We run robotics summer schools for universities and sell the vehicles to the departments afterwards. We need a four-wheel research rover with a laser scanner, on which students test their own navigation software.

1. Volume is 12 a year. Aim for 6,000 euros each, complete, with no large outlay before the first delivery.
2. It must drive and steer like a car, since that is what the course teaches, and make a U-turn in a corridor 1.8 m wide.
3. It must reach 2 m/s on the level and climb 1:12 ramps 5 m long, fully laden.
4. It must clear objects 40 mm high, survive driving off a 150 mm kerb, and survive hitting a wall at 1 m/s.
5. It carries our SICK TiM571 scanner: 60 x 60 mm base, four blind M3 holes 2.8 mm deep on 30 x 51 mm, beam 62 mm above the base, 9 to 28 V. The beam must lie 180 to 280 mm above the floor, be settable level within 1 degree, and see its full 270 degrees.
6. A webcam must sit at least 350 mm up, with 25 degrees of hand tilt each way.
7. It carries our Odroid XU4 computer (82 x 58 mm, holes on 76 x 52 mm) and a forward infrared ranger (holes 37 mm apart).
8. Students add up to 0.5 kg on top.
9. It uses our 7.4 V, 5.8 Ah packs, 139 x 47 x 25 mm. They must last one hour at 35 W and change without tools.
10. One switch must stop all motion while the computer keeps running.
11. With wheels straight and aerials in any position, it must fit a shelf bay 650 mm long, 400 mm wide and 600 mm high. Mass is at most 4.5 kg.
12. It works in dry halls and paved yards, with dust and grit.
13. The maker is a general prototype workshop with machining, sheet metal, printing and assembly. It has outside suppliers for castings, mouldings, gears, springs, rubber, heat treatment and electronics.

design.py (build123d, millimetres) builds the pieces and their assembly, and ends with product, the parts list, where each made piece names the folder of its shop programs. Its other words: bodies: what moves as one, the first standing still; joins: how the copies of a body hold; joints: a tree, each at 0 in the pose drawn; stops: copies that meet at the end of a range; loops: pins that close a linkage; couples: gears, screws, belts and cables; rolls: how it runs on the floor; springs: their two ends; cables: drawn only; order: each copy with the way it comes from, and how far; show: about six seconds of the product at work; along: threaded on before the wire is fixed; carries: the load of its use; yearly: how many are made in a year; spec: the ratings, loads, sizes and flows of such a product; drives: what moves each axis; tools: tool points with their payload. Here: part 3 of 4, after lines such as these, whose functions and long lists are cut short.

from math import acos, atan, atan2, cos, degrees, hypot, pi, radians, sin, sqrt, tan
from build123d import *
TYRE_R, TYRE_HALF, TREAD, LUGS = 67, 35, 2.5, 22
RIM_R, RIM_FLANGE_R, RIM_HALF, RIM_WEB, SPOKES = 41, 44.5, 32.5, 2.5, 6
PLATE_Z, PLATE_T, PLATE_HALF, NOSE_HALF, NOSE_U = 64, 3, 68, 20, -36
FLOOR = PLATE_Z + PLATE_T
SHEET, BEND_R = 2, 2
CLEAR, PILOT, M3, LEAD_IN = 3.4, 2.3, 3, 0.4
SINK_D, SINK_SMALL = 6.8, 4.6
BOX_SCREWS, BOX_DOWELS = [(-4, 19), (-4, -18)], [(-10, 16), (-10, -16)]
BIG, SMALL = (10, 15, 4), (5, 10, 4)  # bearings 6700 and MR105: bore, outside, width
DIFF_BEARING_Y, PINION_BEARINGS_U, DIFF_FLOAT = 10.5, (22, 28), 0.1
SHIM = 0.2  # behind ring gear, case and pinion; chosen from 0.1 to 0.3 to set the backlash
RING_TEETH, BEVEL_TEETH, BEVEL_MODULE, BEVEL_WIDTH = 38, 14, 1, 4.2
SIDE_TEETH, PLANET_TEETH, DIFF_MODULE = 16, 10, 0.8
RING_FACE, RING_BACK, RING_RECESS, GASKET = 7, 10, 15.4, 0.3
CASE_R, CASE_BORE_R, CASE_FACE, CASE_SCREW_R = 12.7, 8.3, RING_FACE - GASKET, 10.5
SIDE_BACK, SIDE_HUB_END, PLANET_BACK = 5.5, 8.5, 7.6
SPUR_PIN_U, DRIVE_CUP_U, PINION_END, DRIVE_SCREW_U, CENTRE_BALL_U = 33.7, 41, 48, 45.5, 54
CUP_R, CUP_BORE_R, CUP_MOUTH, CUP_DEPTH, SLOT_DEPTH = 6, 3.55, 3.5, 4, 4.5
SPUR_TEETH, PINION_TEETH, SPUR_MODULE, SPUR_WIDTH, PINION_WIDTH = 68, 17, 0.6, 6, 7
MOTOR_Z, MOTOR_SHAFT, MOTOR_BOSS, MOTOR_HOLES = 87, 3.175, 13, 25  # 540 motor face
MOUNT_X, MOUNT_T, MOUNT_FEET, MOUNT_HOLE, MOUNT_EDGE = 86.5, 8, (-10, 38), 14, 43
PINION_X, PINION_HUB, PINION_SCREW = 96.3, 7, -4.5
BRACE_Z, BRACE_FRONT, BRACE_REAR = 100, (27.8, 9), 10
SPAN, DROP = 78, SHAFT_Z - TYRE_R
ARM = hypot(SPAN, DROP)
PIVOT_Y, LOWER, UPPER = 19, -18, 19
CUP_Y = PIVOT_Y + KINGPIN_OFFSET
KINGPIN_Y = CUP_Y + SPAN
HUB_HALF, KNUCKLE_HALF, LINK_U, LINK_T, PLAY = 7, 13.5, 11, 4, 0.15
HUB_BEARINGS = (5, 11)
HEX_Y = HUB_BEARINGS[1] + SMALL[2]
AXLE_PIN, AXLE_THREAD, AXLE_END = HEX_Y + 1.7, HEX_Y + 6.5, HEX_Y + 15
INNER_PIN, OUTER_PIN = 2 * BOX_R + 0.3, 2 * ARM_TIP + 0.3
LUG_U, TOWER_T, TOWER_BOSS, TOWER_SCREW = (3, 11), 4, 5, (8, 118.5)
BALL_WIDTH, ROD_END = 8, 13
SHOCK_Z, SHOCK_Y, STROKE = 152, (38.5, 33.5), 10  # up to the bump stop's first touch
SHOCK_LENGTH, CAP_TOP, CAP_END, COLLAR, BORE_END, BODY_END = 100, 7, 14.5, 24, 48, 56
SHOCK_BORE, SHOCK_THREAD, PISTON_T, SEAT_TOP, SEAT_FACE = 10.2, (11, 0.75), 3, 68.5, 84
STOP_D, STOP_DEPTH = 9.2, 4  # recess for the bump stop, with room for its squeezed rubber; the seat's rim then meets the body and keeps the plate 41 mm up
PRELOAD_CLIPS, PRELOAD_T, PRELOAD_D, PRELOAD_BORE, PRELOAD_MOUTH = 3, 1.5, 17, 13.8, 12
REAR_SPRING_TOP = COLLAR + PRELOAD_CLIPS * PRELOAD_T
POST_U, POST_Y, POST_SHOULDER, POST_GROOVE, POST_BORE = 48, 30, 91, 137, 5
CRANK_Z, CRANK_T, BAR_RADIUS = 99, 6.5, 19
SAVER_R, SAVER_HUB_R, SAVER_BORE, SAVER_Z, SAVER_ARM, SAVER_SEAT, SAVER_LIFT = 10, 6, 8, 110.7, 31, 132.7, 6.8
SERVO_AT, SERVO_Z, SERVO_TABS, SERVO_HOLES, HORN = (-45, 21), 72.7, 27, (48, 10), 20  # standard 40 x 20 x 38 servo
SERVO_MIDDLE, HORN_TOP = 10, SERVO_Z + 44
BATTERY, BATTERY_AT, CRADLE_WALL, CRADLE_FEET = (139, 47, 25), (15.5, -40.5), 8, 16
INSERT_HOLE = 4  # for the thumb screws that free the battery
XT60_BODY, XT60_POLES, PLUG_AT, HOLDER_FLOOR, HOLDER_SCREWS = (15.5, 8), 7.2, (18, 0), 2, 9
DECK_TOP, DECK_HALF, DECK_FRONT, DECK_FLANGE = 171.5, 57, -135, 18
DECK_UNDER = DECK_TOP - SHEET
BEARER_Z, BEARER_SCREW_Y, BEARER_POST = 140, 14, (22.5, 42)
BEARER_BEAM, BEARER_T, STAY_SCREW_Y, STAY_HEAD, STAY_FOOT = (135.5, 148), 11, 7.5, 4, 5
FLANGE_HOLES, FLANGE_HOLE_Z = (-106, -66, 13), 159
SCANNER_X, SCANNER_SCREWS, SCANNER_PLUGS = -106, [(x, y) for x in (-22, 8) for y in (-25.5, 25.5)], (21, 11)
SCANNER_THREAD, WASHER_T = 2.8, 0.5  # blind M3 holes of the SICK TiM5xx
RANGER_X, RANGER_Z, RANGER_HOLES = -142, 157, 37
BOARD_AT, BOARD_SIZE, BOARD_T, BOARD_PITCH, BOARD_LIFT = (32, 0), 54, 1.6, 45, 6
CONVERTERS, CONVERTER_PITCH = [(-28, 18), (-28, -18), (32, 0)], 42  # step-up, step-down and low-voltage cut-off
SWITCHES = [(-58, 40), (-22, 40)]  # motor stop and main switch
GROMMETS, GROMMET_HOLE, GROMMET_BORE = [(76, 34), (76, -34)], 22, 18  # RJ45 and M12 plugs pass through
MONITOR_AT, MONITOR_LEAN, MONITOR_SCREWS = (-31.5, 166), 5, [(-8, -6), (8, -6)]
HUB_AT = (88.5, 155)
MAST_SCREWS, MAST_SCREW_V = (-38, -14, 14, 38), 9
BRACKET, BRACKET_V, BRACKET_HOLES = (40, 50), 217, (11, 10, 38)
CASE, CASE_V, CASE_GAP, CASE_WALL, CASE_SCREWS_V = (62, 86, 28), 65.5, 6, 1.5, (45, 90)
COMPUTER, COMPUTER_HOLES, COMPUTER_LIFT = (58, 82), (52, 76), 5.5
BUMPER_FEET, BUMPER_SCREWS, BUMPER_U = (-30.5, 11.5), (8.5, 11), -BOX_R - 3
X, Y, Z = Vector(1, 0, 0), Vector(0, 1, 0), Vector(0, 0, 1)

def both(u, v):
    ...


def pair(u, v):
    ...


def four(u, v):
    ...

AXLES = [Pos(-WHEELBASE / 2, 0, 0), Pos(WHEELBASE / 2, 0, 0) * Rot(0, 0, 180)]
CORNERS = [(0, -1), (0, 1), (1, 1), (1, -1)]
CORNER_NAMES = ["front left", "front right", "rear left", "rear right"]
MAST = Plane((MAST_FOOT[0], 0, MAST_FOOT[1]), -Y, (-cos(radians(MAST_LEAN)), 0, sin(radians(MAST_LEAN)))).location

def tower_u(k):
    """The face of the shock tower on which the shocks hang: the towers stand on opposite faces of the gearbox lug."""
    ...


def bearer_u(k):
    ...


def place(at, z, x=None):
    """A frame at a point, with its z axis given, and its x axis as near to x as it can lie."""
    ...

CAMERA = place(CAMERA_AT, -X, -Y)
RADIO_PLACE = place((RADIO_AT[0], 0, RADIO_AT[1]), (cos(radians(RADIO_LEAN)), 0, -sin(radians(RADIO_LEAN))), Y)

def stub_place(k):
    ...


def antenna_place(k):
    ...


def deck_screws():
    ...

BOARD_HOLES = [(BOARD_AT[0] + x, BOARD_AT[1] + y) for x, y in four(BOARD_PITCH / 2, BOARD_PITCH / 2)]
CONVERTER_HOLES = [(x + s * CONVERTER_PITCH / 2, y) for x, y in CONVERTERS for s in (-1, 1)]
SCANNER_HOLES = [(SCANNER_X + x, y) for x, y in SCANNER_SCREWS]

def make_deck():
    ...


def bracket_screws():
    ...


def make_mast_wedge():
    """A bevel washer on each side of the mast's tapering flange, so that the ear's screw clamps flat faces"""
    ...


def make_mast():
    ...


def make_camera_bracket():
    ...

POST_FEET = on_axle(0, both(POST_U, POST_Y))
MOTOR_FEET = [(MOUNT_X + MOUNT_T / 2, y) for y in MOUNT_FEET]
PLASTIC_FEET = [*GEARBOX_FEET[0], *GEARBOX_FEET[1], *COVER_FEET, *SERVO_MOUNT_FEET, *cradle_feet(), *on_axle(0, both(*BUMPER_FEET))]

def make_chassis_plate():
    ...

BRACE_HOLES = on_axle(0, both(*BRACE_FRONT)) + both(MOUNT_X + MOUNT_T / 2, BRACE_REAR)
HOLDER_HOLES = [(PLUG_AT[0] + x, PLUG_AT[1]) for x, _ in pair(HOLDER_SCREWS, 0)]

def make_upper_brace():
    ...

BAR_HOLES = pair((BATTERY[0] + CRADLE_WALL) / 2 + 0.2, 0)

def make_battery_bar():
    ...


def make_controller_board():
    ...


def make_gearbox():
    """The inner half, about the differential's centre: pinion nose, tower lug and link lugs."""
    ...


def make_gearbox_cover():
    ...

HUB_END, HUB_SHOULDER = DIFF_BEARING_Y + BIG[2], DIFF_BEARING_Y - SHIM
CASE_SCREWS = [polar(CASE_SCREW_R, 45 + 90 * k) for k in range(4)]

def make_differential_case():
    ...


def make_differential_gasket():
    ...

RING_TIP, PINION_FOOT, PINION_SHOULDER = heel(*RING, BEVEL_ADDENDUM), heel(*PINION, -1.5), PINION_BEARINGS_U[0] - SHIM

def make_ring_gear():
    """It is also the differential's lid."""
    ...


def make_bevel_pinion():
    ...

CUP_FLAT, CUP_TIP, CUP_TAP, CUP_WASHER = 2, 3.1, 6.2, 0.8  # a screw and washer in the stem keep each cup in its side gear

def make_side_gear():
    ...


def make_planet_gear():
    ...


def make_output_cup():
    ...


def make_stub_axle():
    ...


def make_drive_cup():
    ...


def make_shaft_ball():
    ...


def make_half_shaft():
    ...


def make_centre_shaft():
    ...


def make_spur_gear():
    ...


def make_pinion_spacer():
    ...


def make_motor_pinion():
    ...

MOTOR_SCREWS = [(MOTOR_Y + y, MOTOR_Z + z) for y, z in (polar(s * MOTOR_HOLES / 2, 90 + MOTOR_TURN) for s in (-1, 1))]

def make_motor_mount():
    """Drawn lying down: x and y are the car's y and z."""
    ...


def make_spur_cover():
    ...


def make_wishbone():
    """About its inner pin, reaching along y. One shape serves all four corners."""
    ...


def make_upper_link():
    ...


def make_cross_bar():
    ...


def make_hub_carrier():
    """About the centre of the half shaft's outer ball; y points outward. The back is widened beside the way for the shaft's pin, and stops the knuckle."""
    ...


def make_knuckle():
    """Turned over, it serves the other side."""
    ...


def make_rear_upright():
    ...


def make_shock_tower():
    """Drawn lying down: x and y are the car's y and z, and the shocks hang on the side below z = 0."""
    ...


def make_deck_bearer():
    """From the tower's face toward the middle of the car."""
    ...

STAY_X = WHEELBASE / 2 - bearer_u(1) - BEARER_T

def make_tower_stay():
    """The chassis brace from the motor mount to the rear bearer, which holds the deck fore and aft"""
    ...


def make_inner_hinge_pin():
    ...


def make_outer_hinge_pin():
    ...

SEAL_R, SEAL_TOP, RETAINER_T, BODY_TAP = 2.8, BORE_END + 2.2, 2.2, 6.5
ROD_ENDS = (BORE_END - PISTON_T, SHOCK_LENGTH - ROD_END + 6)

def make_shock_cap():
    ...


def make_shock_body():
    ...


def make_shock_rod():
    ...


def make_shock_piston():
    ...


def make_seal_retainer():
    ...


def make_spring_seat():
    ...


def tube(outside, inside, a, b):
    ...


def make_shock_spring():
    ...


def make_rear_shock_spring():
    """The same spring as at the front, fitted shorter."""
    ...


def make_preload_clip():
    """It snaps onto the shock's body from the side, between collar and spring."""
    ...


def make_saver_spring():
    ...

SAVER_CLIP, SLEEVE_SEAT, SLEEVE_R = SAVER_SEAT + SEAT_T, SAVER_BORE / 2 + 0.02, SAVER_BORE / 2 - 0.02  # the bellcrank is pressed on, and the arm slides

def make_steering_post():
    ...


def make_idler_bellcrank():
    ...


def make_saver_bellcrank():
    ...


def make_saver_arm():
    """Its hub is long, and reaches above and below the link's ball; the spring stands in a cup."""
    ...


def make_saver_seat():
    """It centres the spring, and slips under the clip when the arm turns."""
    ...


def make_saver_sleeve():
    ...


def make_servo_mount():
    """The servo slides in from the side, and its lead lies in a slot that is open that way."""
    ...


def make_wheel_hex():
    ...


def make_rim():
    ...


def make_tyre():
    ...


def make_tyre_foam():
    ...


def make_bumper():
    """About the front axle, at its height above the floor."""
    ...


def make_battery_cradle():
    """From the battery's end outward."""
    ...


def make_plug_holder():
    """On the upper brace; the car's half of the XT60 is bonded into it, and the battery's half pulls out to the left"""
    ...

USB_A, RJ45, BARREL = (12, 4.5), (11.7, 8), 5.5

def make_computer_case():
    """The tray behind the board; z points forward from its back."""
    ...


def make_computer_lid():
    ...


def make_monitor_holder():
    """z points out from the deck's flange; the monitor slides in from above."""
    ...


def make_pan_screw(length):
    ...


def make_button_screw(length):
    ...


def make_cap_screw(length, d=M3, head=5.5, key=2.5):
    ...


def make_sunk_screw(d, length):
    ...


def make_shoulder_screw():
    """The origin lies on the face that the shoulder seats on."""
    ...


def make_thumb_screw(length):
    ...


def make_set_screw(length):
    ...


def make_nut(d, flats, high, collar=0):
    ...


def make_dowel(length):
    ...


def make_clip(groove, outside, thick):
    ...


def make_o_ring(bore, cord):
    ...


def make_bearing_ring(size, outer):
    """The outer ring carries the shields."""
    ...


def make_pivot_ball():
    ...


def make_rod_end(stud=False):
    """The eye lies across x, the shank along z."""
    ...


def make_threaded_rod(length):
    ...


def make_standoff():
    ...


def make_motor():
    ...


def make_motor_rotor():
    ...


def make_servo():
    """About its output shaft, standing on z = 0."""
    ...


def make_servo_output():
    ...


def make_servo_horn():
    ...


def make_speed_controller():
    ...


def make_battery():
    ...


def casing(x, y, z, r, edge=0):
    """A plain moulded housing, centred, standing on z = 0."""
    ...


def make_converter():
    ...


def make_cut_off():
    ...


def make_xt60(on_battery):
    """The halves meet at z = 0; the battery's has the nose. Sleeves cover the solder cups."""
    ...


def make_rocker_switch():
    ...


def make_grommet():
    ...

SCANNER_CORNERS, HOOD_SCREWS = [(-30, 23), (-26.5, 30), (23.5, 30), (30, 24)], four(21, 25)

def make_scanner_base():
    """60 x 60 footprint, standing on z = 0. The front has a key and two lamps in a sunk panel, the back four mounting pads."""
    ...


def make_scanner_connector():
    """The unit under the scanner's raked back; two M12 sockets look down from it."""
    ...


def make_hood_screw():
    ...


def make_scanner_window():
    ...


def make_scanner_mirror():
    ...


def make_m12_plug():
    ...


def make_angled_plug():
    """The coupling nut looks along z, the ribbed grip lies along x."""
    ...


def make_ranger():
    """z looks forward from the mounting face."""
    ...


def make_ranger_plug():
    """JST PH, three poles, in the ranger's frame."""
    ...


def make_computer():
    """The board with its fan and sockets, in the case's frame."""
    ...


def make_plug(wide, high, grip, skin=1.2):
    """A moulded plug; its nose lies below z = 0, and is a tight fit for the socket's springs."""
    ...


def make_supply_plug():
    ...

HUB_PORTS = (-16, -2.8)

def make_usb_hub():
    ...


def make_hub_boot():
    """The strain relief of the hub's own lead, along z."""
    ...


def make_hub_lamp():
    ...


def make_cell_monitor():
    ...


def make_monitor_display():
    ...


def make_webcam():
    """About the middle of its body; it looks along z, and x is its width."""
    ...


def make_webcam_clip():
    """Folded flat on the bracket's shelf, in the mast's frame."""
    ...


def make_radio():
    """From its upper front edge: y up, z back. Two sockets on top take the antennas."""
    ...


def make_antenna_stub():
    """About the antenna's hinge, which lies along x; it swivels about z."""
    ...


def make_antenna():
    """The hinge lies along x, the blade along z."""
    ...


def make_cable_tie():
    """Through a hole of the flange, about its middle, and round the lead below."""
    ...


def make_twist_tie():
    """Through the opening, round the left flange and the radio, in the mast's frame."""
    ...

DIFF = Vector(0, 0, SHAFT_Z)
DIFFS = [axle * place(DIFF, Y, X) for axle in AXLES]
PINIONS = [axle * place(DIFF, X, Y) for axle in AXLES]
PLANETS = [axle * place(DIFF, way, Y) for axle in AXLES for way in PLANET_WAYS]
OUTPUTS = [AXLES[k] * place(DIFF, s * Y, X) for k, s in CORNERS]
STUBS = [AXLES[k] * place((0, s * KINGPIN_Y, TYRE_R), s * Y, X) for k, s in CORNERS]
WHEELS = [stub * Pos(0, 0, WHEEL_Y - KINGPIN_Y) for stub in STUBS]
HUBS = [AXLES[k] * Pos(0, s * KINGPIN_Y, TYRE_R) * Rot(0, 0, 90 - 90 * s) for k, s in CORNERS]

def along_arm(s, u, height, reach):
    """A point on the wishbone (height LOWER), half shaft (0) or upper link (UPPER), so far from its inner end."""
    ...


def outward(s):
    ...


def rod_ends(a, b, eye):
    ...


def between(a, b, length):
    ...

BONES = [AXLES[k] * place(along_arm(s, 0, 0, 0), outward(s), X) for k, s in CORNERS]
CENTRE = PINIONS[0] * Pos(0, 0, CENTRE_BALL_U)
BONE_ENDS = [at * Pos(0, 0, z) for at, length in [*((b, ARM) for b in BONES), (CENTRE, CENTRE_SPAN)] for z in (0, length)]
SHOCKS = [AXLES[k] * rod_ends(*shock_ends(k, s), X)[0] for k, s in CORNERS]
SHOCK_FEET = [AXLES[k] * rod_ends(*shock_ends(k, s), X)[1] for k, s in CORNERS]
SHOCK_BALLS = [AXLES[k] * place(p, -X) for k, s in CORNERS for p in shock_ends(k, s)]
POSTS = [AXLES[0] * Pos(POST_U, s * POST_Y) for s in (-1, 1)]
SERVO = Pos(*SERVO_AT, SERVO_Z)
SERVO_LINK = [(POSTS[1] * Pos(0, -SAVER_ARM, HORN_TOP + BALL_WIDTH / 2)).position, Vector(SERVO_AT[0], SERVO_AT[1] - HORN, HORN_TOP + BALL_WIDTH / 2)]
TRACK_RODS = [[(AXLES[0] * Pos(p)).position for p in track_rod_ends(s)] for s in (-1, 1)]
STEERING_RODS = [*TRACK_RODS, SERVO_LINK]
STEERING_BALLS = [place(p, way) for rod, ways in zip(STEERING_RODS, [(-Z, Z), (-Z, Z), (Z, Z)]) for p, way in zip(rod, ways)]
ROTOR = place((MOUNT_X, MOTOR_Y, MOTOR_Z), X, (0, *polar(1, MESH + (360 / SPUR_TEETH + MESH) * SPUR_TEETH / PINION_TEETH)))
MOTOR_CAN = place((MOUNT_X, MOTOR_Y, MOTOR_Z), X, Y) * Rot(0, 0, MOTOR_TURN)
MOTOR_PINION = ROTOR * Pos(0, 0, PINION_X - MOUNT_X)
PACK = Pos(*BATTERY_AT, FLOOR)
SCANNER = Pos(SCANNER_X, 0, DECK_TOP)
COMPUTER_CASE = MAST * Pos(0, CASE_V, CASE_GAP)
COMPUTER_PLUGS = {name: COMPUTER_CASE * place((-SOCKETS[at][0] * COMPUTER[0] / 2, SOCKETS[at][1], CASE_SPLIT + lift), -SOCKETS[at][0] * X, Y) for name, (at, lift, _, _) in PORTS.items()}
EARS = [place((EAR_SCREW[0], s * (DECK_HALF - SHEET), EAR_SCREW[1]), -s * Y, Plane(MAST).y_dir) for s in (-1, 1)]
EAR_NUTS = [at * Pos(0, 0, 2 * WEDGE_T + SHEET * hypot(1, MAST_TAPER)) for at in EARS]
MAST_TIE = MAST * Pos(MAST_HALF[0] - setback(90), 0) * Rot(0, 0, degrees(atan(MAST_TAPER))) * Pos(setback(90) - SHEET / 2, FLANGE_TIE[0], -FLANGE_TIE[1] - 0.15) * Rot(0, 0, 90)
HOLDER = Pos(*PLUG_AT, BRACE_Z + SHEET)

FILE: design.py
XT60 = HOLDER * place((0, -8, HOLDER_FLOOR + XT60_BODY[0] / 2), -Y, Z)
MONITOR = place((MONITOR_AT[0], -DECK_HALF, MONITOR_AT[1]), -Y, X) * Rot(0, 0, -MONITOR_LEAN)
HUB = place((HUB_AT[0], -DECK_HALF, HUB_AT[1]), -Y, X)
HUB_BOOT = HUB * place((1.5, 24, 4.5), Y)
HUB_PLUGS = [HUB * place((-21.5, y, 5.25), -X, Y) for y in HUB_PORTS]
RANGER = place((RANGER_X, 0, RANGER_Z), -X, -Y)
SERVICE_PLUG = place((53, -DECK_HALF - 8, 167), -Y, (-cos(radians(32)), 0, sin(radians(32))))
CONTROLLER_AT, FUSE_AT, BREAKER_AT = (-4, 50), (62, 0), (62, 56)  # speed controller, fuse and motor breaker
SUNK = (SINK_D - 2.24 * M3) / 2


def up(x, y, z):
    """For a screw that goes in upward."""
    return place((x, y, z), -Z)


if __name__ == "__main__":
    pan_8, pan_10, pan_12, pan_14, pan_16 = (make_pan_screw(length) for length in (8, 10, 12, 14, 16))
    button_6, button_8, button_12 = (make_button_screw(length) for length in (6, 8, 12))
    sunk_10, sunk_8, sunk_m2 = make_sunk_screw(3, 10), make_sunk_screw(3, 8), make_sunk_screw(2, 8)
    shoulder_screw, set_screw, nut, lock_nut = make_shoulder_screw(), make_set_screw(4), make_nut(3, 5.5, 2.4), make_nut(4, 7, 3.2, 5)
    cap_8, button_10, thumb_screw, insert, ranger_nut = make_cap_screw(8), make_button_screw(10), make_thumb_screw(8), tube(INSERT_HOLE, M3, -6, 0), make_nut(3, 5.5, 2.4, 4)
    dowel_8, dowel_10, dowel_12 = (make_dowel(length) for length in (8, 10, 12))
    pin_clip, post_clip = make_clip(2.3, 6, 0.6), make_clip(4, 9, 0.7)
    big_inner, big_outer, small_inner, small_outer = (make_bearing_ring(size, outer) for size in (BIG, SMALL) for outer in (False, True))
    gearbox, gearbox_cover, case, ring_gear, bevel_pinion = make_gearbox(), make_gearbox_cover(), make_differential_case(), make_ring_gear(), make_bevel_pinion()
    side_gear, planet, output_cup, drive_cup = make_side_gear(), make_planet_gear(), make_output_cup(), make_drive_cup()
    output_seal, cup_ring = make_o_ring(5, 1), make_o_ring(4, 1.5)
    half_shaft, shaft_ball, stub_axle, wheel_hex = make_half_shaft(), make_shaft_ball(), make_stub_axle(), make_wheel_hex()
    rim, tyre, foam, wheel_washer = make_rim(), make_tyre(), make_tyre_foam(), tube(13, 4.3, 0, 1)
    wishbone, upper_link, carrier, knuckle, upright = make_wishbone(), make_upper_link(), make_hub_carrier(), make_knuckle(), make_rear_upright()
    inner_pin, outer_pin, tower, bearer = make_inner_hinge_pin(), make_outer_hinge_pin(), make_shock_tower(), make_deck_bearer()
    shock_body, shock_cap, shock_rod, piston, retainer = make_shock_body(), make_shock_cap(), make_shock_rod(), make_shock_piston(), make_seal_retainer()
    seat, spring, bump_stop, rod_seal, cap_seal = make_spring_seat(), make_shock_spring(), tube(7, 2.8, BODY_END + STROKE, SEAT_TOP + STOP_DEPTH), make_o_ring(3, 1.5), make_o_ring(9, 1)
    rear_spring, preload_clip = make_rear_shock_spring(), make_preload_clip()
    rod_end, shock_eye, pivot_ball, track_rod, post = make_rod_end(), make_rod_end(True), make_pivot_ball(), make_threaded_rod(60), make_steering_post()
    cradle, standoff, converter, spacer, grommet = make_battery_cradle(), make_standoff(), make_converter(), tube(6, 3.2, 0, 3), make_grommet()
    m12_plug, hub_plug, antenna, antenna_stub = make_m12_plug(), make_plug(*USB_A, 26, 0.5), make_antenna(), make_antenna_stub()
    wedge, rocker, blade_holder, cable_tie, gasket = make_mast_wedge(), make_rocker_switch(), casing(30, 16, 12, 3, 2), make_cable_tie(), make_differential_gasket()
    button_5, washer, cup_screw, cup_washer = make_button_screw(5), tube(7, 3.2, 0, WASHER_T), make_cap_screw(6, 2, 3.8, 1.5), tube(7, 2.2, 0, CUP_WASHER)
    big_shim, small_shim, hood_screw = tube(12, BIG[0] + 0.05, 0, SHIM), tube(7, SMALL[0] + 0.05, 0, SHIM), make_hood_screw()
    big_bearings = [output * Pos(0, 0, DIFF_BEARING_Y) for output in OUTPUTS] + [stub * Pos(0, 0, HUB_BEARINGS[0]) for stub in STUBS]
    small_bearings = [pinion * Pos(0, 0, u) for pinion in PINIONS for u in PINION_BEARINGS_U] + [stub * Pos(0, 0, HUB_BEARINGS[1]) for stub in STUBS]
    inner_pins = [AXLES[k] * place(along_arm(s, 0, LOWER, 0), X, -Z) for k, s in CORNERS]
    outer_pins = [AXLES[k] * place(along_arm(s, 0, LOWER, ARM), X, -Z) for k, s in CORNERS]
    mast_feet = [MAST * Pos(y, MAST_SCREW_V) for y in MAST_SCREWS]
    bracket_feet = [MAST * Pos(*p) for p in bracket_screws()]
    ranger_feet = [RANGER * Pos(*p) for p in pair(RANGER_HOLES / 2, 0)]

    assembly = Compound(children=[
        Pos(0, 0, PLATE_Z) * make_chassis_plate(),  # Chassis plate-1
        *[up(x, y, PLATE_Z + SUNK) * sunk_10 for x, y in PLASTIC_FEET],  # Plate screw
        *[up(x, y, PLATE_Z + SUNK) * sunk_8 for x, y in POST_FEET + MOTOR_FEET],  # Post screw
        *[axle * Pos(DIFF) * gearbox for axle in AXLES],  # Gearbox
        *[axle * Pos(DIFF) * gearbox_cover for axle in AXLES],  # Gearbox cover
        *[axle * place(DIFF + (-4, y, z), -X) * pan_14 for axle in AXLES for y, z in BOX_SCREWS],  # Gearbox screw
        *[axle * place(DIFF + (-3.7, y, z), X) * dowel_8 for axle in AXLES for y, z in BOX_DOWELS],  # Gearbox dowel
        *[at * Pos(0, 0, HUB_SHOULDER) * big_shim for at in OUTPUTS],  # Differential shim
        *[at * Pos(0, 0, PINION_SHOULDER) * small_shim for at in PINIONS],  # Pinion shim
        *[at * big_outer for at in big_bearings],  # Large bearing outer ring
        *[at * big_inner for at in big_bearings],  # Large bearing inner ring
        *[at * small_outer for at in small_bearings],  # Small bearing outer ring
        *[at * small_inner for at in small_bearings],  # Small bearing inner ring
        *[at * case for at in DIFFS],  # Differential case
        *[at * Pos(0, 0, CASE_FACE) * gasket for at in DIFFS],  # Differential gasket
        *[at * ring_gear for at in DIFFS],  # Ring gear
        *[at * Pos(x, y, RING_BACK - 0.06) * sunk_m2 for at in DIFFS for x, y in CASE_SCREWS],  # Ring gear screw
        *[at * planet for at in PLANETS],  # Planet gear
        *[at * Pos(0, 0, CASE_R - 8.15) * dowel_8 for at in PLANETS],  # Planet pin
        *[at * side_gear for at in OUTPUTS],  # Side gear
        *[at * Pos(0, 0, SIDE_HUB_END + 1) * output_seal for at in OUTPUTS],  # Output O-ring
        *[at * output_cup for at in OUTPUTS],  # Output cup
        *[at * up(0, 0, CUP_TIP) * cup_washer for at in OUTPUTS],  # Cup washer
        *[at * up(0, 0, CUP_TIP - CUP_WASHER) * cup_screw for at in OUTPUTS],  # Cup screw
        *[at * bevel_pinion for at in PINIONS],  # Bevel pinion
        PINIONS[0] * make_pinion_spacer(),  # Pinion spacer-1
        PINIONS[1] * make_spur_gear(),  # Spur gear-1
        *[at * place(-5 * Y, Y) * dowel_10 for at in [*(stub * Pos(0, 0, AXLE_PIN) for stub in STUBS), PINIONS[1] * Pos(0, 0, SPUR_PIN_U)]],  # Drive pin
        *[at * drive_cup for at in PINIONS],  # Drive cup
        *[at * place((0, -CUP_R, DRIVE_SCREW_U), -Y) * set_screw for at in PINIONS],  # Cup set screw
        *[at * Pos(0, 0, ball - CUP_DEPTH + 0.75) * cup_ring for cups, ball in ((PINIONS, CENTRE_BALL_U), (OUTPUTS, CUP_Y)) for at in cups],  # Cup O-ring
        CENTRE * make_centre_shaft(),  # Centre shaft-1
        *[at * half_shaft for at in BONES],  # Half shaft
        *[at * shaft_ball for at in BONE_ENDS],  # Shaft ball
        *[at * place(-CUP_R * X, X) * dowel_12 for at in BONE_ENDS],  # Shaft pin
        place((MOUNT_X, 0, 0), X, Y) * make_motor_mount(),  # Motor mount-1
        MOTOR_CAN * make_motor(),  # Motor can-1
        ROTOR * make_motor_rotor(),  # Motor rotor-1
        MOTOR_PINION * make_motor_pinion(),  # Motor pinion-1
        MOTOR_PINION * place((4.2, 0, PINION_SCREW), X) * make_set_screw(3),  # Pinion set screw-1
        *[place((MOUNT_X + MOUNT_T, y, z), X) * button_12 for y, z in MOTOR_SCREWS],  # Motor screw
        Pos() * make_spur_cover(),  # Spur cover-1
        Pos(0, 0, BRACE_Z) * make_upper_brace(),  # Upper brace-1
        *[Pos(x, y, BRACE_Z + SHEET) * pan_10 for x, y in BRACE_HOLES[:2]],  # Front brace screw
        *[Pos(x, y, BRACE_Z + SHEET + STAY_FOOT) * button_12 for x, y in BRACE_HOLES[2:]],  # Rear brace screw
        *[AXLES[k] * place(along_arm(s, 0, LOWER, 0), (0, s * DROP, SPAN), s * X) * wishbone for k, s in CORNERS],  # Wishbone
        *[at * inner_pin for at in inner_pins],  # Inner hinge pin
        *[at * outer_pin for at in outer_pins],  # Outer hinge pin
        *[at * Pos(0, 0, z) * pin_clip for pins, grip in ((inner_pins, INNER_PIN), (outer_pins, OUTER_PIN)) for at in pins for z in (grip / 2, -grip / 2 - 0.6)],  # Pin clip
        *[AXLES[k] * place(along_arm(s, LINK_U + PLAY, UPPER, 0), X, outward(s)) * upper_link for k, s in CORNERS],  # Upper link
        *[AXLES[k] * place(along_arm(s, LINK_U, UPPER, reach), X) * shoulder_screw for k, s in CORNERS for reach in (0, ARM)],  # Link screw
        *[at * carrier for at in HUBS[:2]],  # Hub carrier
        *[AXLES[0] * Pos(0, s * KINGPIN_Y, TYRE_R) * Rot(90 - 90 * s, 0, 0) * knuckle for s in (-1, 1)],  # Knuckle
        *[at * place(way * KNUCKLE_HALF, way) * shoulder_screw for at in HUBS[:2] for way in (Z, -Z)],  # Kingpin
        *[at * upright for at in HUBS[2:]],  # Rear upright
        *[at * stub_axle for at in STUBS],  # Stub axle
        *[at * Pos(0, 0, HEX_Y) * wheel_hex for at in STUBS],  # Wheel hex
        *[at * rim for at in WHEELS],  # Rim
        *[place(at.position, Y, X) * tyre for at in WHEELS],  # Tyre
        *[at * foam for at in WHEELS],  # Tyre foam
        *[at * Pos(0, 0, RIM_WEB) * wheel_washer for at in WHEELS],  # Wheel washer
        *[at * Pos(0, 0, RIM_WEB + 1) * lock_nut for at in WHEELS],  # Wheel nut
        *[AXLES[k] * place((tower_u(k), 0, 0), X, Y) * tower for k in (0, 1)],  # Shock tower
        *[AXLES[k] * place((u, y, z), way) * pan_12 for k, u, way in ((0, bearer_u(0), X), (1, tower_u(1), -X)) for y, z in pair(*TOWER_SCREW)],  # Tower screw
        *[at * shock_body for at in SHOCKS],  # Shock body
        *[at * shock_cap for at in SHOCKS],  # Shock cap
        *[at * Pos(0, 0, CAP_END + 0.75) * cap_seal for at in SHOCKS],  # Cap O-ring

        *[at * Pos(0, 0, SEAL_TOP + z) * rod_seal for at in SHOCKS for z in (0.85, 2.6)],  # Rod O-ring
        *[at * retainer for at in SHOCKS],  # Seal retainer
        *[at * shock_rod for at in SHOCKS],  # Shock rod
        *[at * piston for at in SHOCKS],  # Shock piston
        *[at * bump_stop for at in SHOCKS],  # Bump stop
        *[at * seat for at in SHOCKS],  # Spring seat
        *[at * Pos(0, 0, COLLAR) * spring for at in SHOCKS[:2]],  # Shock spring
        *[at * Pos(0, 0, REAR_SPRING_TOP) * rear_spring for at in SHOCKS[2:]],  # Rear shock spring
        *[at * Pos(0, 0, COLLAR + k * PRELOAD_T) * preload_clip for at in SHOCKS[2:] for k in range(PRELOAD_CLIPS)],  # Preload clip
        *[at * shock_eye for at in SHOCKS],  # Shock eye
        *[at * pivot_ball for at in SHOCK_BALLS[::2]],  # Shock eye ball
        *[at * rod_end for at in [*SHOCK_FEET, *(end for a, b in STEERING_RODS for end in rod_ends(a, b, Z))]],  # Rod end
        *[at * pivot_ball for at in SHOCK_BALLS[1::2] + STEERING_BALLS],  # Rod end ball
        *[at * Pos(0, 0, BALL_WIDTH / 2) * pan_16 for at in SHOCK_BALLS],  # Shock screw
        *[at * Pos(0, 0, BALL_WIDTH / 2) * pan_14 for at in STEERING_BALLS[:5]],  # Steering ball screw
        STEERING_BALLS[5] * Pos(0, 0, BALL_WIDTH / 2) * button_12,  # Link ball screw-1
        *[between(a, b, 60) * track_rod for a, b in TRACK_RODS],  # Track rod
        between(*SERVO_LINK, 32) * make_threaded_rod(32),  # Servo link-1
        *[at * post for at in POSTS],  # Steering post
        *[at * Pos(0, 0, POST_GROOVE) * post_clip for at in POSTS],  # Post clip
        POSTS[0] * make_idler_bellcrank(),  # Idler bellcrank-1
        POSTS[1] * make_saver_bellcrank(),  # Saver bellcrank-1
        POSTS[1] * make_saver_sleeve(),  # Saver sleeve-1
        POSTS[1] * make_saver_arm(),  # Saver arm-1
        POSTS[1] * Pos(0, 0, SAVER_Z) * make_saver_spring(),  # Saver spring-1
        POSTS[1] * make_saver_seat(),  # Saver seat-1
        POSTS[1] * Pos(0, 0, SAVER_CLIP) * make_clip(7, 14, 0.9),  # Saver clip-1
        POSTS[0] * place((-BAR_RADIUS, 0, CRANK_Z + CRANK_T + PLAY), Z, Y) * make_cross_bar(),  # Cross bar-1
        *[at * Pos(-BAR_RADIUS, 0, CRANK_Z + CRANK_T) * shoulder_screw for at in POSTS],  # Cross bar screw
        Pos(SERVO_AT[0] + SERVO_MIDDLE, SERVO_AT[1]) * make_servo_mount(),  # Servo mount-1
        SERVO * make_servo(),  # Steering servo-1
        SERVO * make_servo_output(),  # Servo output-1
        SERVO * make_servo_horn(),  # Servo horn-1
        Pos(*SERVO_AT, HORN_TOP) * button_6,  # Horn screw-1
        *[SERVO * Pos(SERVO_MIDDLE + x, y, SERVO_TABS + 2.5) * pan_10 for x, y in four(SERVO_HOLES[0] / 2, SERVO_HOLES[1] / 2)],  # Servo screw
        Pos(*CONTROLLER_AT, FLOOR) * make_speed_controller(),  # Speed controller-1
        PACK * make_battery(),  # Battery-1
        *[PACK * Rot(0, 0, turn) * Pos(BATTERY[0] / 2 + 0.2, 0, -FLOOR) * cradle for turn in (180, 0)],  # Battery cradle
        PACK * Pos(0, 0, BATTERY[2]) * make_battery_bar(),  # Battery bar-1
        *[PACK * Pos(x, y, BATTERY[2]) * insert for x, y in BAR_HOLES],  # Cradle insert
        *[PACK * Pos(x, y, BATTERY[2] + SHEET) * thumb_screw for x, y in BAR_HOLES],  # Battery bar screw
        HOLDER * make_plug_holder(),  # Plug holder-1
        *[up(x, y, BRACE_Z) * pan_8 for x, y in HOLDER_HOLES],  # Holder screw
        XT60 * make_xt60(False),  # Battery socket-1
        XT60 * make_xt60(True),  # Battery plug-1
        Pos(*FUSE_AT, BRACE_Z + SHEET) * blade_holder,  # Fuse holder-1
        Pos(*BREAKER_AT, FLOOR) * blade_holder,  # Motor breaker-1
        AXLES[0] * make_bumper(),  # Bumper-1
        *[AXLES[0] * place(DIFF + (BUMPER_U - 4, y, z), -X) * pan_10 for y, z in pair(*BUMPER_SCREWS)],  # Bumper screw
        *[AXLES[k] * Pos(bearer_u(k), 0, 0) * bearer for k in (0, 1)],  # Deck bearer
        *[AXLES[k] * place((tower_u(k), y, z), -X) * pan_12 for k in (0, 1) for y, z in pair(BEARER_SCREW_Y, BEARER_Z)],  # Bearer screw
        Pos() * make_tower_stay(),  # Tower stay-1
        *[place((STAY_X - STAY_HEAD, y, z), -X) * pan_12 for y, z in pair(STAY_SCREW_Y, BEARER_Z)],  # Stay screw
        Pos(0, 0, DECK_UNDER) * make_deck(),  # Deck-1
        *[Pos(x, y, DECK_TOP) * pan_10 for x, y in deck_screws()],  # Deck screw
        *[Pos(x, y, DECK_UNDER) * grommet for x, y in GROMMETS],  # Grommet
        Pos(*SWITCHES[0], DECK_TOP) * rocker,  # Motor stop switch-1
        Pos(*SWITCHES[1], DECK_TOP) * rocker,  # Main switch-1
        MAST * Pos(0, 0, -SHEET) * make_mast(),  # Mast-1
        MAST * Pos(0, BRACKET_V, SHEET) * Rot(0, 180, 0) * make_camera_bracket(),  # Camera bracket-1
        *[at * Pos(0, 0, -SHEET) * Rot(180, 0, 0) * button_8 for at in mast_feet],  # Mast screw
        *[at * wedge for at in [*EARS, *(seat * Rot(0, 180, 0) for seat in EAR_NUTS)]],  # Mast wedge
        *[at * up(0, 0, -SHEET) * button_12 for at in EARS],  # Ear screw
        *[at * Pos(0, 0, SHEET) * cap_8 for at in bracket_feet],  # Bracket screw
        *[at * Pos(0, 0, 1.5) * button_10 for at in ranger_feet],  # Ranger screw
        *[at * nut for at in [*(foot * Pos(0, 0, SHEET) for foot in mast_feet), *EAR_NUTS]],  # Mast nut
        *[at * Pos(0, 0, -SHEET - 2.4) * nut for at in bracket_feet],  # Nut
        *[at * up(0, 0, -SHEET) * ranger_nut for at in ranger_feet],  # Ranger nut
        RANGER * make_ranger(),  # Infrared ranger-1
        RANGER * make_ranger_plug(),  # Ranger plug-1
        SCANNER * make_scanner_base(),  # Scanner base-1
        SCANNER * make_scanner_window(),  # Scanner window-1
        SCANNER * make_scanner_mirror(),  # Scanner mirror-1
        SCANNER * make_scanner_connector(),  # Scanner connector-1
        *[SCANNER * Pos(x, y, 42) * hood_screw for x, y in HOOD_SCREWS],  # Hood screw
        *[up(x, y, DECK_UNDER) * washer for x, y in SCANNER_HOLES],  # Scanner washer
        *[up(x, y, DECK_UNDER - WASHER_T) * button_5 for x, y in SCANNER_HOLES],  # Scanner screw
        *[SCANNER * Pos(*p, -3) * m12_plug for p in both(*SCANNER_PLUGS)],  # Scanner plug
        *[Pos(x, y, DECK_TOP) * standoff for x, y in BOARD_HOLES],  # Standoff
        *[Pos(x, y, DECK_UNDER - 2.4) * nut for x, y in BOARD_HOLES],  # Standoff nut
        Pos(*BOARD_AT, DECK_TOP + BOARD_LIFT) * make_controller_board(),  # Controller board-1
        *[Pos(x, y, DECK_TOP + BOARD_LIFT + BOARD_T) * button_6 for x, y in BOARD_HOLES],  # Board screw
        place((*CONVERTERS[0], DECK_UNDER - 3), -Z, X) * converter,  # Step-up converter-1
        place((*CONVERTERS[1], DECK_UNDER - 3), -Z, X) * converter,  # Step-down converter-1
        place((*CONVERTERS[2], DECK_UNDER - 3), -Z, X) * make_cut_off(),  # Low-voltage cut-off-1
        *[up(x, y, DECK_UNDER) * spacer for x, y in CONVERTER_HOLES],  # Converter spacer
        *[Pos(x, y, DECK_TOP) * button_10 for x, y in CONVERTER_HOLES],  # Converter screw
        *[Pos(x, y, DECK_UNDER - 7) * nut for x, y in CONVERTER_HOLES],  # Converter nut
        COMPUTER_CASE * make_computer_case(),  # Computer case-1
        COMPUTER_CASE * make_computer_lid(),  # Computer lid-1
        COMPUTER_CASE * make_computer(),  # Computer-1
        *[COMPUTER_CASE * up(x, y, 0) * pan_14 for x, y in four(COMPUTER_HOLES[0] / 2, COMPUTER_HOLES[1] / 2)],  # Lid screw
        *[MAST * up(0, v, -SHEET) * pan_10 for v in CASE_SCREWS_V],  # Case screw
        COMPUTER_PLUGS["network"] * make_plug(*RJ45, 14),  # Network plug-1
        COMPUTER_PLUGS["hub"] * make_plug(*USB_A, 6),  # Uplink plug-1
        COMPUTER_PLUGS["controller"] * make_plug(*USB_A, 8),  # USB plug-1
        COMPUTER_PLUGS["supply"] * make_supply_plug(),  # Supply plug-1
        HUB * make_usb_hub(),  # USB hub-1
        HUB * make_hub_lamp(),  # Hub lamp-1
        HUB_BOOT * make_hub_boot(),  # Hub boot-1
        *[at * hub_plug for at in HUB_PLUGS],  # Hub plug
        SERVICE_PLUG * make_angled_plug(),  # Service plug-1
        MONITOR * make_monitor_holder(),  # Monitor holder-1
        MONITOR * make_cell_monitor(),  # Cell monitor-1
        MONITOR * make_monitor_display(),  # Monitor display-1
        *[MONITOR * up(x, y, -SHEET) * pan_8 for x, y in MONITOR_SCREWS],  # Monitor screw
        MAST * make_webcam_clip(),  # Webcam clip-1
        CAMERA * make_webcam(),  # Webcam-1
        RADIO_PLACE * make_radio(),  # Wireless adapter-1
        *[stub_place(k) * antenna_stub for k in (0, 1)],  # Antenna stub
        *[antenna_place(k) * antenna for k in (0, 1)],  # Antenna
        Pos(FLANGE_HOLES[1], SHEET / 2 - DECK_HALF, FLANGE_HOLE_Z - 0.15) * cable_tie,  # Cable tie-1
        MAST_TIE * cable_tie,  # Mast tie-1
        MAST * make_twist_tie(),  # Twist tie-1
    ])


def n(piece, *numbers):
    """The names of copies."""
    return [f"{piece}-{k}" for k in numbers]


def span(first, last):
    return range(first, last + 1)


def xyz(v):
    return [round(c, 6) for c in (v.position if isinstance(v, Location) else Vector(v))]


def axis_of(at, way=Z):
    return xyz((at * Pos(way)).position - at.position)


def thread(male, d, pitch, a, b):
    return {"male": male, "d": d, "pitch": pitch, "from": xyz(a), "to": xyz(b)}


def made(name, material, finish, **more):
    return name, {"folder": name.lower().replace(" ", "_"), "material": material, "finish": finish, **more}


def bought(name, what, finish=None, material=None, grams=None, **more):
    return name, {key: value for key, value in {"bought": what, "finish": finish, "material": material, "grams": grams, **more}.items() if value is not None}


BLACK, DARK_STEEL, GOLD = "black plastic", "blackened steel", "#d9962b anodised"
SHEET_ALLOY, BAR_ALLOY, TOUGH_STEEL, FREE_STEEL = "aluminium 5052-H32", "aluminium 6061-T6", "alloy steel 42CrMo4", "free-cutting steel 11SMnPb30"
PRINTED = ["Gearbox", "Gearbox cover", "Spur cover", "Wishbone", "Upper link", "Hub carrier", "Knuckle", "Rear upright", "Rim", "Shock tower", "Idler bellcrank",
           "Saver bellcrank", "Saver arm", "Cross bar", "Servo mount", "Battery cradle", "Bumper", "Deck bearer", "Computer case", "Computer lid", "Monitor holder",
           "Tower stay", "Plug holder"]
MOTOR = "540 brushed DC motor 7.4 V, 80 turns, 5600 rpm, 0.11 N m and 9 A at stall, with suppression capacitors"
SERVO_NAME = "standard hobby servo 6 V, 1.2 N m, metal gears 250:1, with potentiometer"
SCANNER_NAME = "laser scanner SICK TiM571, 270 degrees, 9 to 28 V 4 W, with mirror motor and encoder"
WEBCAM, RADIO_NAME = "USB webcam Logitech C270 5 V 1 W with friction hinge", "USB wireless adapter 5 V 2 W with two antennas on friction hinges"
ROD_END_NAME, SHOCK_EYE_NAME = "rod end M3 female, nylon, with 6.8 mm steel ball", "rod end M3 male, nylon, with 6.8 mm steel ball"
LARGE_BEARING, SMALL_BEARING = "ball bearing 6700-ZZ 10x15x4", "ball bearing MR105-ZZ 5x10x4"
SHOULDER_SCREW = dict(what="shoulder screw 4 x 4.3 with thread-forming tail 3 x 6", finish=DARK_STEEL, material="steel", threads=[thread(True, 3, -1.3, Z * 0, Z * -6)])
PAN_SCREWS = {8: ["Monitor screw", "Holder screw"], 10: ["Front brace screw", "Servo screw", "Bumper screw", "Deck screw", "Case screw"], 12: ["Tower screw", "Bearer screw", "Stay screw"],
              14: ["Gearbox screw", "Steering ball screw", "Lid screw"], 16: ["Shock screw"]}

pieces = dict([
    *(made(name, "PA12", BLACK) for name in PRINTED),
    *(made(name, SHEET_ALLOY, "aluminium") for name in ("Chassis plate", "Upper brace", "Battery bar", "Deck", "Mast", "Camera bracket")),
    *(made(name, TOUGH_STEEL, DARK_STEEL) for name in ("Output cup", "Shaft ball", "Half shaft", "Centre shaft", "Motor pinion", "Drive cup", "Ring gear", "Bevel pinion")),
    *(made(name, FREE_STEEL, DARK_STEEL) for name in ("Inner hinge pin", "Outer hinge pin", "Steering post")),
    *(made(name, BAR_ALLOY, "aluminium") for name in ("Differential case", "Motor mount", "Pinion spacer", "Wheel hex", "Mast wedge")),
    *(made(name, "acetal (POM)", BLACK) for name in ("Spur gear", "Spring seat")),
    *(made(name, "spring steel", DARK_STEEL) for name in ("Shock spring", "Saver spring")),
    made("Stub axle", TOUGH_STEEL, DARK_STEEL),
    *(made(name, "brass C360", "brass") for name in ("Saver sleeve", "Seal retainer")),
    made("Shock body", BAR_ALLOY, GOLD, threads=[thread(False, *SHOCK_THREAD, Z * (CAP_END + 1.5), Z * (CAP_END + BODY_TAP))]),
    made("Shock cap", BAR_ALLOY, GOLD, threads=[thread(True, *SHOCK_THREAD, Z * (CAP_END + 1.5), Z * (CAP_END + 5))]),
    made("Shock rod", "stainless steel 303", "stainless steel", threads=[thread(True, M3, 0.5, Z * ROD_ENDS[0], Z * (BORE_END + 0.5)), thread(True, M3, 0.5, Z * (ROD_ENDS[1] - 7), Z * ROD_ENDS[1])]),
    made("Shock piston", "brass C360", "brass", threads=[thread(False, M3, 0.5, Z * ROD_ENDS[0], Z * BORE_END)]),  # set with thread lock
    made("Saver seat", "PTFE", "white plastic"),
    made("Differential gasket", "card", "card"),  # oil-proof gasket paper
    made("Tyre", "rubber NR", "black rubber"),
    made("Controller board", "FR4", "blue plastic"),
    made("Rear shock spring", "spring steel", DARK_STEEL),
    made("Preload clip", "PA12", BLACK),
    *(bought(name, f"pan-head thread-forming screw for plastics 3x{length}", DARK_STEEL, "steel", threads=[thread(True, 3, -1.3, Z * 0, Z * -length)])
      for length, names in PAN_SCREWS.items() for name in names),
    bought("Battery bar screw", "knurled thumb screw DIN 464 M3x8", DARK_STEEL, "steel", threads=[thread(True, M3, 0.5, Z * 0, Z * -8)]),
    bought("Cradle insert", "INSERT M3x6"),
    *(bought(name, "ISO7380 M3x6 with thread lock", DARK_STEEL) for name in ("Horn screw", "Board screw")),
    bought("Scanner screw", "ISO7380 M3x5 with thread lock", DARK_STEEL),
    bought("Scanner washer", "ISO7089 M3"),
    bought("Cup screw", "ISO4762 M2x6 with thread lock", DARK_STEEL),
    bought("Cup washer", "large washer 2.2 x 7 x 0.8", "zinc steel", "steel"),
    bought("Differential shim", "shim washer 10 x 12 x 0.2", "steel", "steel"),
    bought("Pinion shim", "shim washer 5 x 7 x 0.2", "steel", "steel"),
    bought("Mast screw", "ISO7380 M3x8 with thread lock", DARK_STEEL),
    bought("Ranger screw", "ISO7380 M3x10", DARK_STEEL),
    bought("Ranger nut", "ISO10511 M3", "zinc steel"),
    *(bought(name, "ISO7380 M3x12 with thread lock", DARK_STEEL) for name in ("Motor screw", "Link ball screw", "Rear brace screw", "Ear screw")),
    bought("Converter screw", "ISO7380 M3x10 with thread lock", DARK_STEEL),
    bought("Bracket screw", "ISO4762 M3x8 with thread lock", DARK_STEEL),
    bought("Post screw", "ISO10642 M3x8 with thread lock", DARK_STEEL),
    bought("Ring gear screw", "ISO10642 M2x8 with thread lock", DARK_STEEL),
    bought("Cup set screw", "ISO4026 M3x4 with thread lock"),
    bought("Pinion set screw", "ISO4026 M3x3 with thread lock"),
    bought("Plate screw", "countersunk thread-forming screw for plastics 3x10", DARK_STEEL, "steel", threads=[thread(True, 3, -1.3, Z * -1.86, Z * -10)]),
    *(bought(name, **SHOULDER_SCREW) for name in ("Link screw", "Kingpin", "Cross bar screw")),
    *(bought(name, "ISO4032 M3") for name in ("Mast nut", "Nut", "Standoff nut", "Converter nut")),
    bought("Wheel nut", "ISO10511 M4", "zinc steel"),
    bought("Wheel washer", "large washer 4.3 x 13 x 1", "zinc steel", "steel"),
    *(bought(name, f"hardened dowel pin 2 x {length}, ISO 8734, 60 HRC", "steel", "steel") for name, length in (("Planet pin", 8), ("Gearbox dowel", 8), ("Shaft pin", 12))),
    bought("Drive pin", "ISO2338 2x10"),
    bought("Pin clip", "DIN6799 2.3"),
    bought("Post clip", "DIN6799 4"),
    bought("Saver clip", "DIN6799 7"),
    bought("Output O-ring", "ORING 5x1"),
    bought("Cup O-ring", "ORING 4x1.5"),
    bought("Cap O-ring", "ORING 9x1"),
    bought("Rod O-ring", "ORING 3x1.5"),
    bought("Track rod", "ROD M3x60"),
    bought("Servo link", "ROD M3x32"),
    *(bought(f"{size} bearing {ring} ring", what, "steel", "steel") for size, what in (("Large", LARGE_BEARING), ("Small", SMALL_BEARING)) for ring in ("outer", "inner")),
    bought("Side gear", "differential side gear m0.8 z16, sintered steel, hardened", "steel", "steel"),
    bought("Planet gear", "differential planet gear m0.8 z10, sintered steel, hardened", "steel", "steel"),
    bought("Rod end", ROD_END_NAME, BLACK, "PA6", threads=[thread(False, M3, 0.5, Z * ROD_END, Z * 5.5)]),  # the nylon grips its rod, and so keeps the length that is set
    bought("Rod end ball", ROD_END_NAME, "steel", "steel"),
    bought("Shock eye", SHOCK_EYE_NAME, BLACK, "PA6", threads=[thread(True, M3, 0.5, Z * CAP_TOP, Z * (CAP_TOP + 4))]),
    bought("Shock eye ball", SHOCK_EYE_NAME, "steel", "steel"),
    bought("Bump stop", "rubber sleeve 2.8 x 7 x 6.5", "black rubber", "rubber NBR"),
    bought("Tyre foam", "foam insert for a 2.8 inch truck tyre", "grey foam", "foam", 14),
    bought("Motor can", MOTOR, "zinc steel", "steel", 105, threads=[thread(False, M3, 0.5, (0, y, 0), (0, y, -4.5)) for _, y in both(0, MOTOR_HOLES / 2)]),
    bought("Motor rotor", MOTOR, "steel", "steel", 60),
    bought("Steering servo", SERVO_NAME, BLACK, "PA6-GF30", 50),
    bought("Servo output", SERVO_NAME, "brass", "brass", threads=[thread(False, M3, 0.5, Z * 42, Z * 36)]),
    bought("Servo horn", "servo horn 25T, 20 mm, aluminium", "aluminium", "aluminium", 3, threads=[thread(False, M3, 0.5, (0, -HORN, 44), (0, -HORN, 40))]),
    bought("Speed controller", "brushed speed controller 2S 60 A with low-voltage cut-off and 6 V 3 A servo supply", BLACK, "PC", 40),
    bought("Battery", "lithium-polymer battery 2S 7.4 V 5.8 Ah, hard case, with balance lead", BLACK, "ABS", 300),
    bought("Battery plug", "XT60 connector 60 A, female", "#e8b21c plastic", "PA6", 3.5),
    bought("Battery socket", "XT60 connector 60 A, male", "#e8b21c plastic", "PA6", 3.5),
    bought("Motor breaker", "in-line blade holder with self-resetting thermal circuit breaker 4 A", BLACK, "PA6", 10),
    bought("Low-voltage cut-off", "battery protection module 10 A, common minus, opens the plus side at 6.4 V", "#1c3f8f plastic", "FR4", 12),
    bought("Fuse holder", "in-line blade fuse holder with 15 A fuse", BLACK, "PA6", 10),
    *(bought(name, "SWITCH rocker", BLACK) for name in ("Motor stop switch", "Main switch")),  # 16 A at 12 V
    bought("Grommet", "rubber grommet 18 mm for a 22 mm hole", "black rubber", "rubber EPDM"),
    bought("Standoff", "hexagon standoff M3 x 6, male and female, brass, with thread lock", "brass", "brass", threads=[thread(True, M3, 0.5, Z * 0, Z * -5), thread(False, M3, 0.5, Z * BOARD_LIFT, Z * 1)]),
    bought("Converter spacer", "nylon spacer 3.2 x 6 x 3", BLACK, "PA6"),
    bought("Step-up converter", "step-up converter module 12 V 1.5 A", "#1c3f8f plastic", "FR4", 18),
    bought("Step-down converter", "step-down converter module 5 V 5 A", "#1c3f8f plastic", "FR4", 18),
    bought("Infrared ranger", "infrared distance sensor Sharp GP2Y0A21 5 V", BLACK, "ABS", 4),
    bought("Ranger plug", "JST PH plug, three poles", "white plastic", "PA6", 0.3),
    bought("Scanner base", SCANNER_NAME, "#c3c6bf paint", "aluminium", 179, threads=[thread(False, M3, 0.5, (x, y, 0), (x, y, SCANNER_THREAD)) for x, y in SCANNER_SCREWS]),
    bought("Scanner connector", SCANNER_NAME, BLACK, "PA6-GF30", 15, threads=[thread(False, 12, 1, (x, y, -3), (x, y, 4)) for x, y in both(*SCANNER_PLUGS)]),
    bought("Hood screw", SCANNER_NAME, "stainless steel", "steel"),
    bought("Scanner window", SCANNER_NAME, "#101014 plastic", "PC", 35),
    bought("Scanner mirror", SCANNER_NAME, "chrome", "PC", 20),
    bought("Scanner plug", "M12 cable plug, straight", BLACK, "PA6", 14, threads=[thread(True, 12, 1, Z * 0, Z * 6)]),
    bought("Service plug", "M12 cable plug, angled", BLACK, "PA6", 18),
    bought("Computer", "single-board computer Odroid XU4 5 V 4 A with fan", "#1c3f8f plastic", "FR4", 60),
    bought("Network plug", "RJ45 plug", BLACK, "PVC", 3),
    bought("Uplink plug", "USB plug, short", "white plastic", "PVC", 3),
    bought("USB plug", "USB-A plug", BLACK, "PVC", 5),
    bought("Supply plug", "DC plug 5.5 x 2.1, 5 A", BLACK, "PVC", 4),
    bought("Hub plug", "USB plug, slim", BLACK, "PVC", 5),
    bought("USB hub", "USB hub, four ports, 5 V", "#1583c7 plastic", "ABS", 20),
    bought("Hub lamp", "USB hub, four ports, 5 V", "#1420ff plastic", "PC", 0.2),
    bought("Hub boot", "USB hub, four ports, 5 V", "white plastic", "PVC", 0.2),
    bought("Cell monitor", "lithium cell monitor with 3.3 V alarm", BLACK, "FR4", 7),
    bought("Monitor display", "lithium cell monitor with 3.3 V alarm", "#8c1020 plastic", "PC", 3),
    bought("Webcam", WEBCAM, BLACK, "ABS", 45),
    bought("Webcam clip", WEBCAM, BLACK, "ABS", 25),
    bought("Wireless adapter", RADIO_NAME, "#2b313c plastic", "ABS", 39),
    bought("Antenna stub", RADIO_NAME, "#2b313c plastic", "ABS", 3),
    bought("Antenna", RADIO_NAME, BLACK, "ABS", 10),
    bought("Cable tie", "cable tie 2.5 mm", "white plastic", "PA6", flexible=True),
    bought("Mast tie", "cable tie 2.5 mm", BLACK, "PA6", flexible=True),
    bought("Twist tie", "coated twist tie wire 2 mm", "#1f7a45 plastic", "PVC", 2, flexible=True),
])

# Bodies, joints and loops

bodies = {"chassis": ["Chassis plate-1"],
          "motor rotor": ["Motor rotor-1", "Motor pinion-1", "Pinion set screw-1"],
          "centre shaft": ["Centre shaft-1", *n("Shaft ball", 9, 10), *n("Shaft pin", 9, 10)],
          "front pinion": ["Pinion spacer-1"], "rear pinion": ["Spur gear-1", "Drive pin-5"]}
joints, loops, couples, joins, stops, springs = [], [], [], [], [], []


def joint(name, kind, on, moves, at, axis, **more):
    joints.append({"name": name, "type": kind, "on": on, "moves": moves, "at": xyz(at), "axis": xyz(axis), **more})


def loop(first, second, at, axis, **more):
    loops.append({"between": [first, second], "at": xyz(at), "axis": xyz(axis), **more})


def wishbones(*angles):
    return {f"{corner} wishbone": angle for corner, angle in zip(CORNER_NAMES, angles)}


BUMP, SAG = 13.2, 8
CORNER_SPRINGS = n("Shock spring", 1, 2) + n("Rear shock spring", 1, 2)
CORNER_CLIPS = [[], [], *(n("Preload clip", *span(k * PRELOAD_CLIPS + 1, (k + 1) * PRELOAD_CLIPS)) for k in (0, 1))]
LADEN = wishbones(SAG, SAG, SAG, SAG)
joint("drive", "hinge", "chassis", "rear pinion", PINIONS[1] * Pos(0, 0, PINION_BEARINGS_U[1]), X)
joint("centre shaft", "hinge", "chassis", "centre shaft", BONE_ENDS[-1], X)  # its balls float in the two drive cups
joint("front pinion", "hinge", "chassis", "front pinion", PINIONS[0] * Pos(0, 0, PINION_BEARINGS_U[1]), X)
joint("motor", "hinge", "chassis", "motor rotor", ROTOR, X)
couples += [{"follows": "motor", "drive": "drive", "ratio": -SPUR_TEETH / PINION_TEETH, "between": ["Motor pinion-1", "Spur gear-1"]},
            {"follows": "centre shaft", "drive": "drive", "ratio": 1, "between": ["Shaft pin-10", "Drive cup-2"]},
            {"follows": "front pinion", "drive": "centre shaft", "ratio": 1, "between": ["Drive cup-1", "Shaft pin-9"]}]

for k, end in enumerate(("front", "rear")):
    diff = f"{end} differential"
    sides = [i for i, (axle, _) in enumerate(CORNERS) if axle == k]
    bodies[diff] = [f"Differential case-{k + 1}", f"Differential gasket-{k + 1}", f"Ring gear-{k + 1}", *n("Ring gear screw", *span(4 * k + 1, 4 * k + 4)), *n("Planet pin", *span(4 * k + 1, 4 * k + 4)),
                    *(f"{piece}-{i + 1}" for i in sides for piece in ("Large bearing inner ring", "Differential shim", "Output O-ring"))]
    bodies[f"{end} pinion"] += [*(f"{piece}-{k + 1}" for piece in ("Bevel pinion", "Pinion shim", "Drive cup", "Cup set screw", "Cup O-ring")), *n("Small bearing inner ring", 2 * k + 1, 2 * k + 2)]
    joint(diff, "hinge", "chassis", diff, DIFFS[k], Y)
    couples.append({"follows": diff, "drive": ("front pinion", "drive")[k], "ratio": -BEVEL_TEETH / RING_TEETH, "between": [f"Ring gear-{k + 1}", f"Bevel pinion-{k + 1}"]})
    left, right = (f"{CORNER_NAMES[i]} side gear" for i in sides)
    for p in span(4 * k + 1, 4 * k + 4):
        bodies[f"planet {p}"] = [f"Planet gear-{p}"]
        joint(f"planet {p}", "hinge", diff, f"planet {p}", PLANETS[p - 1] * Pos(0, 0, 6), axis_of(PLANETS[p - 1]))
        couples.append({"follows": f"planet {p}", "drive": left, "ratio": SIDE_TEETH / PLANET_TEETH, "between": [f"Planet gear-{p}", f"Side gear-{sides[0] + 1}"]})
    couples.append({"follows": right, "drive": f"planet {4 * k + 1}", "ratio": -PLANET_TEETH / SIDE_TEETH, "between": [f"Side gear-{sides[1] + 1}", f"Planet gear-{4 * k + 1}"]})
    joins += [[f"Planet pin-{p}", f"Differential case-{k + 1}", "press"] for p in span(4 * k + 1, 4 * k + 4)]
    joins += [[part, f"Gearbox-{k + 1}", "press"] for piece in ("Small bearing outer ring", "Gearbox dowel") for part in n(piece, 2 * k + 1, 2 * k + 2)]
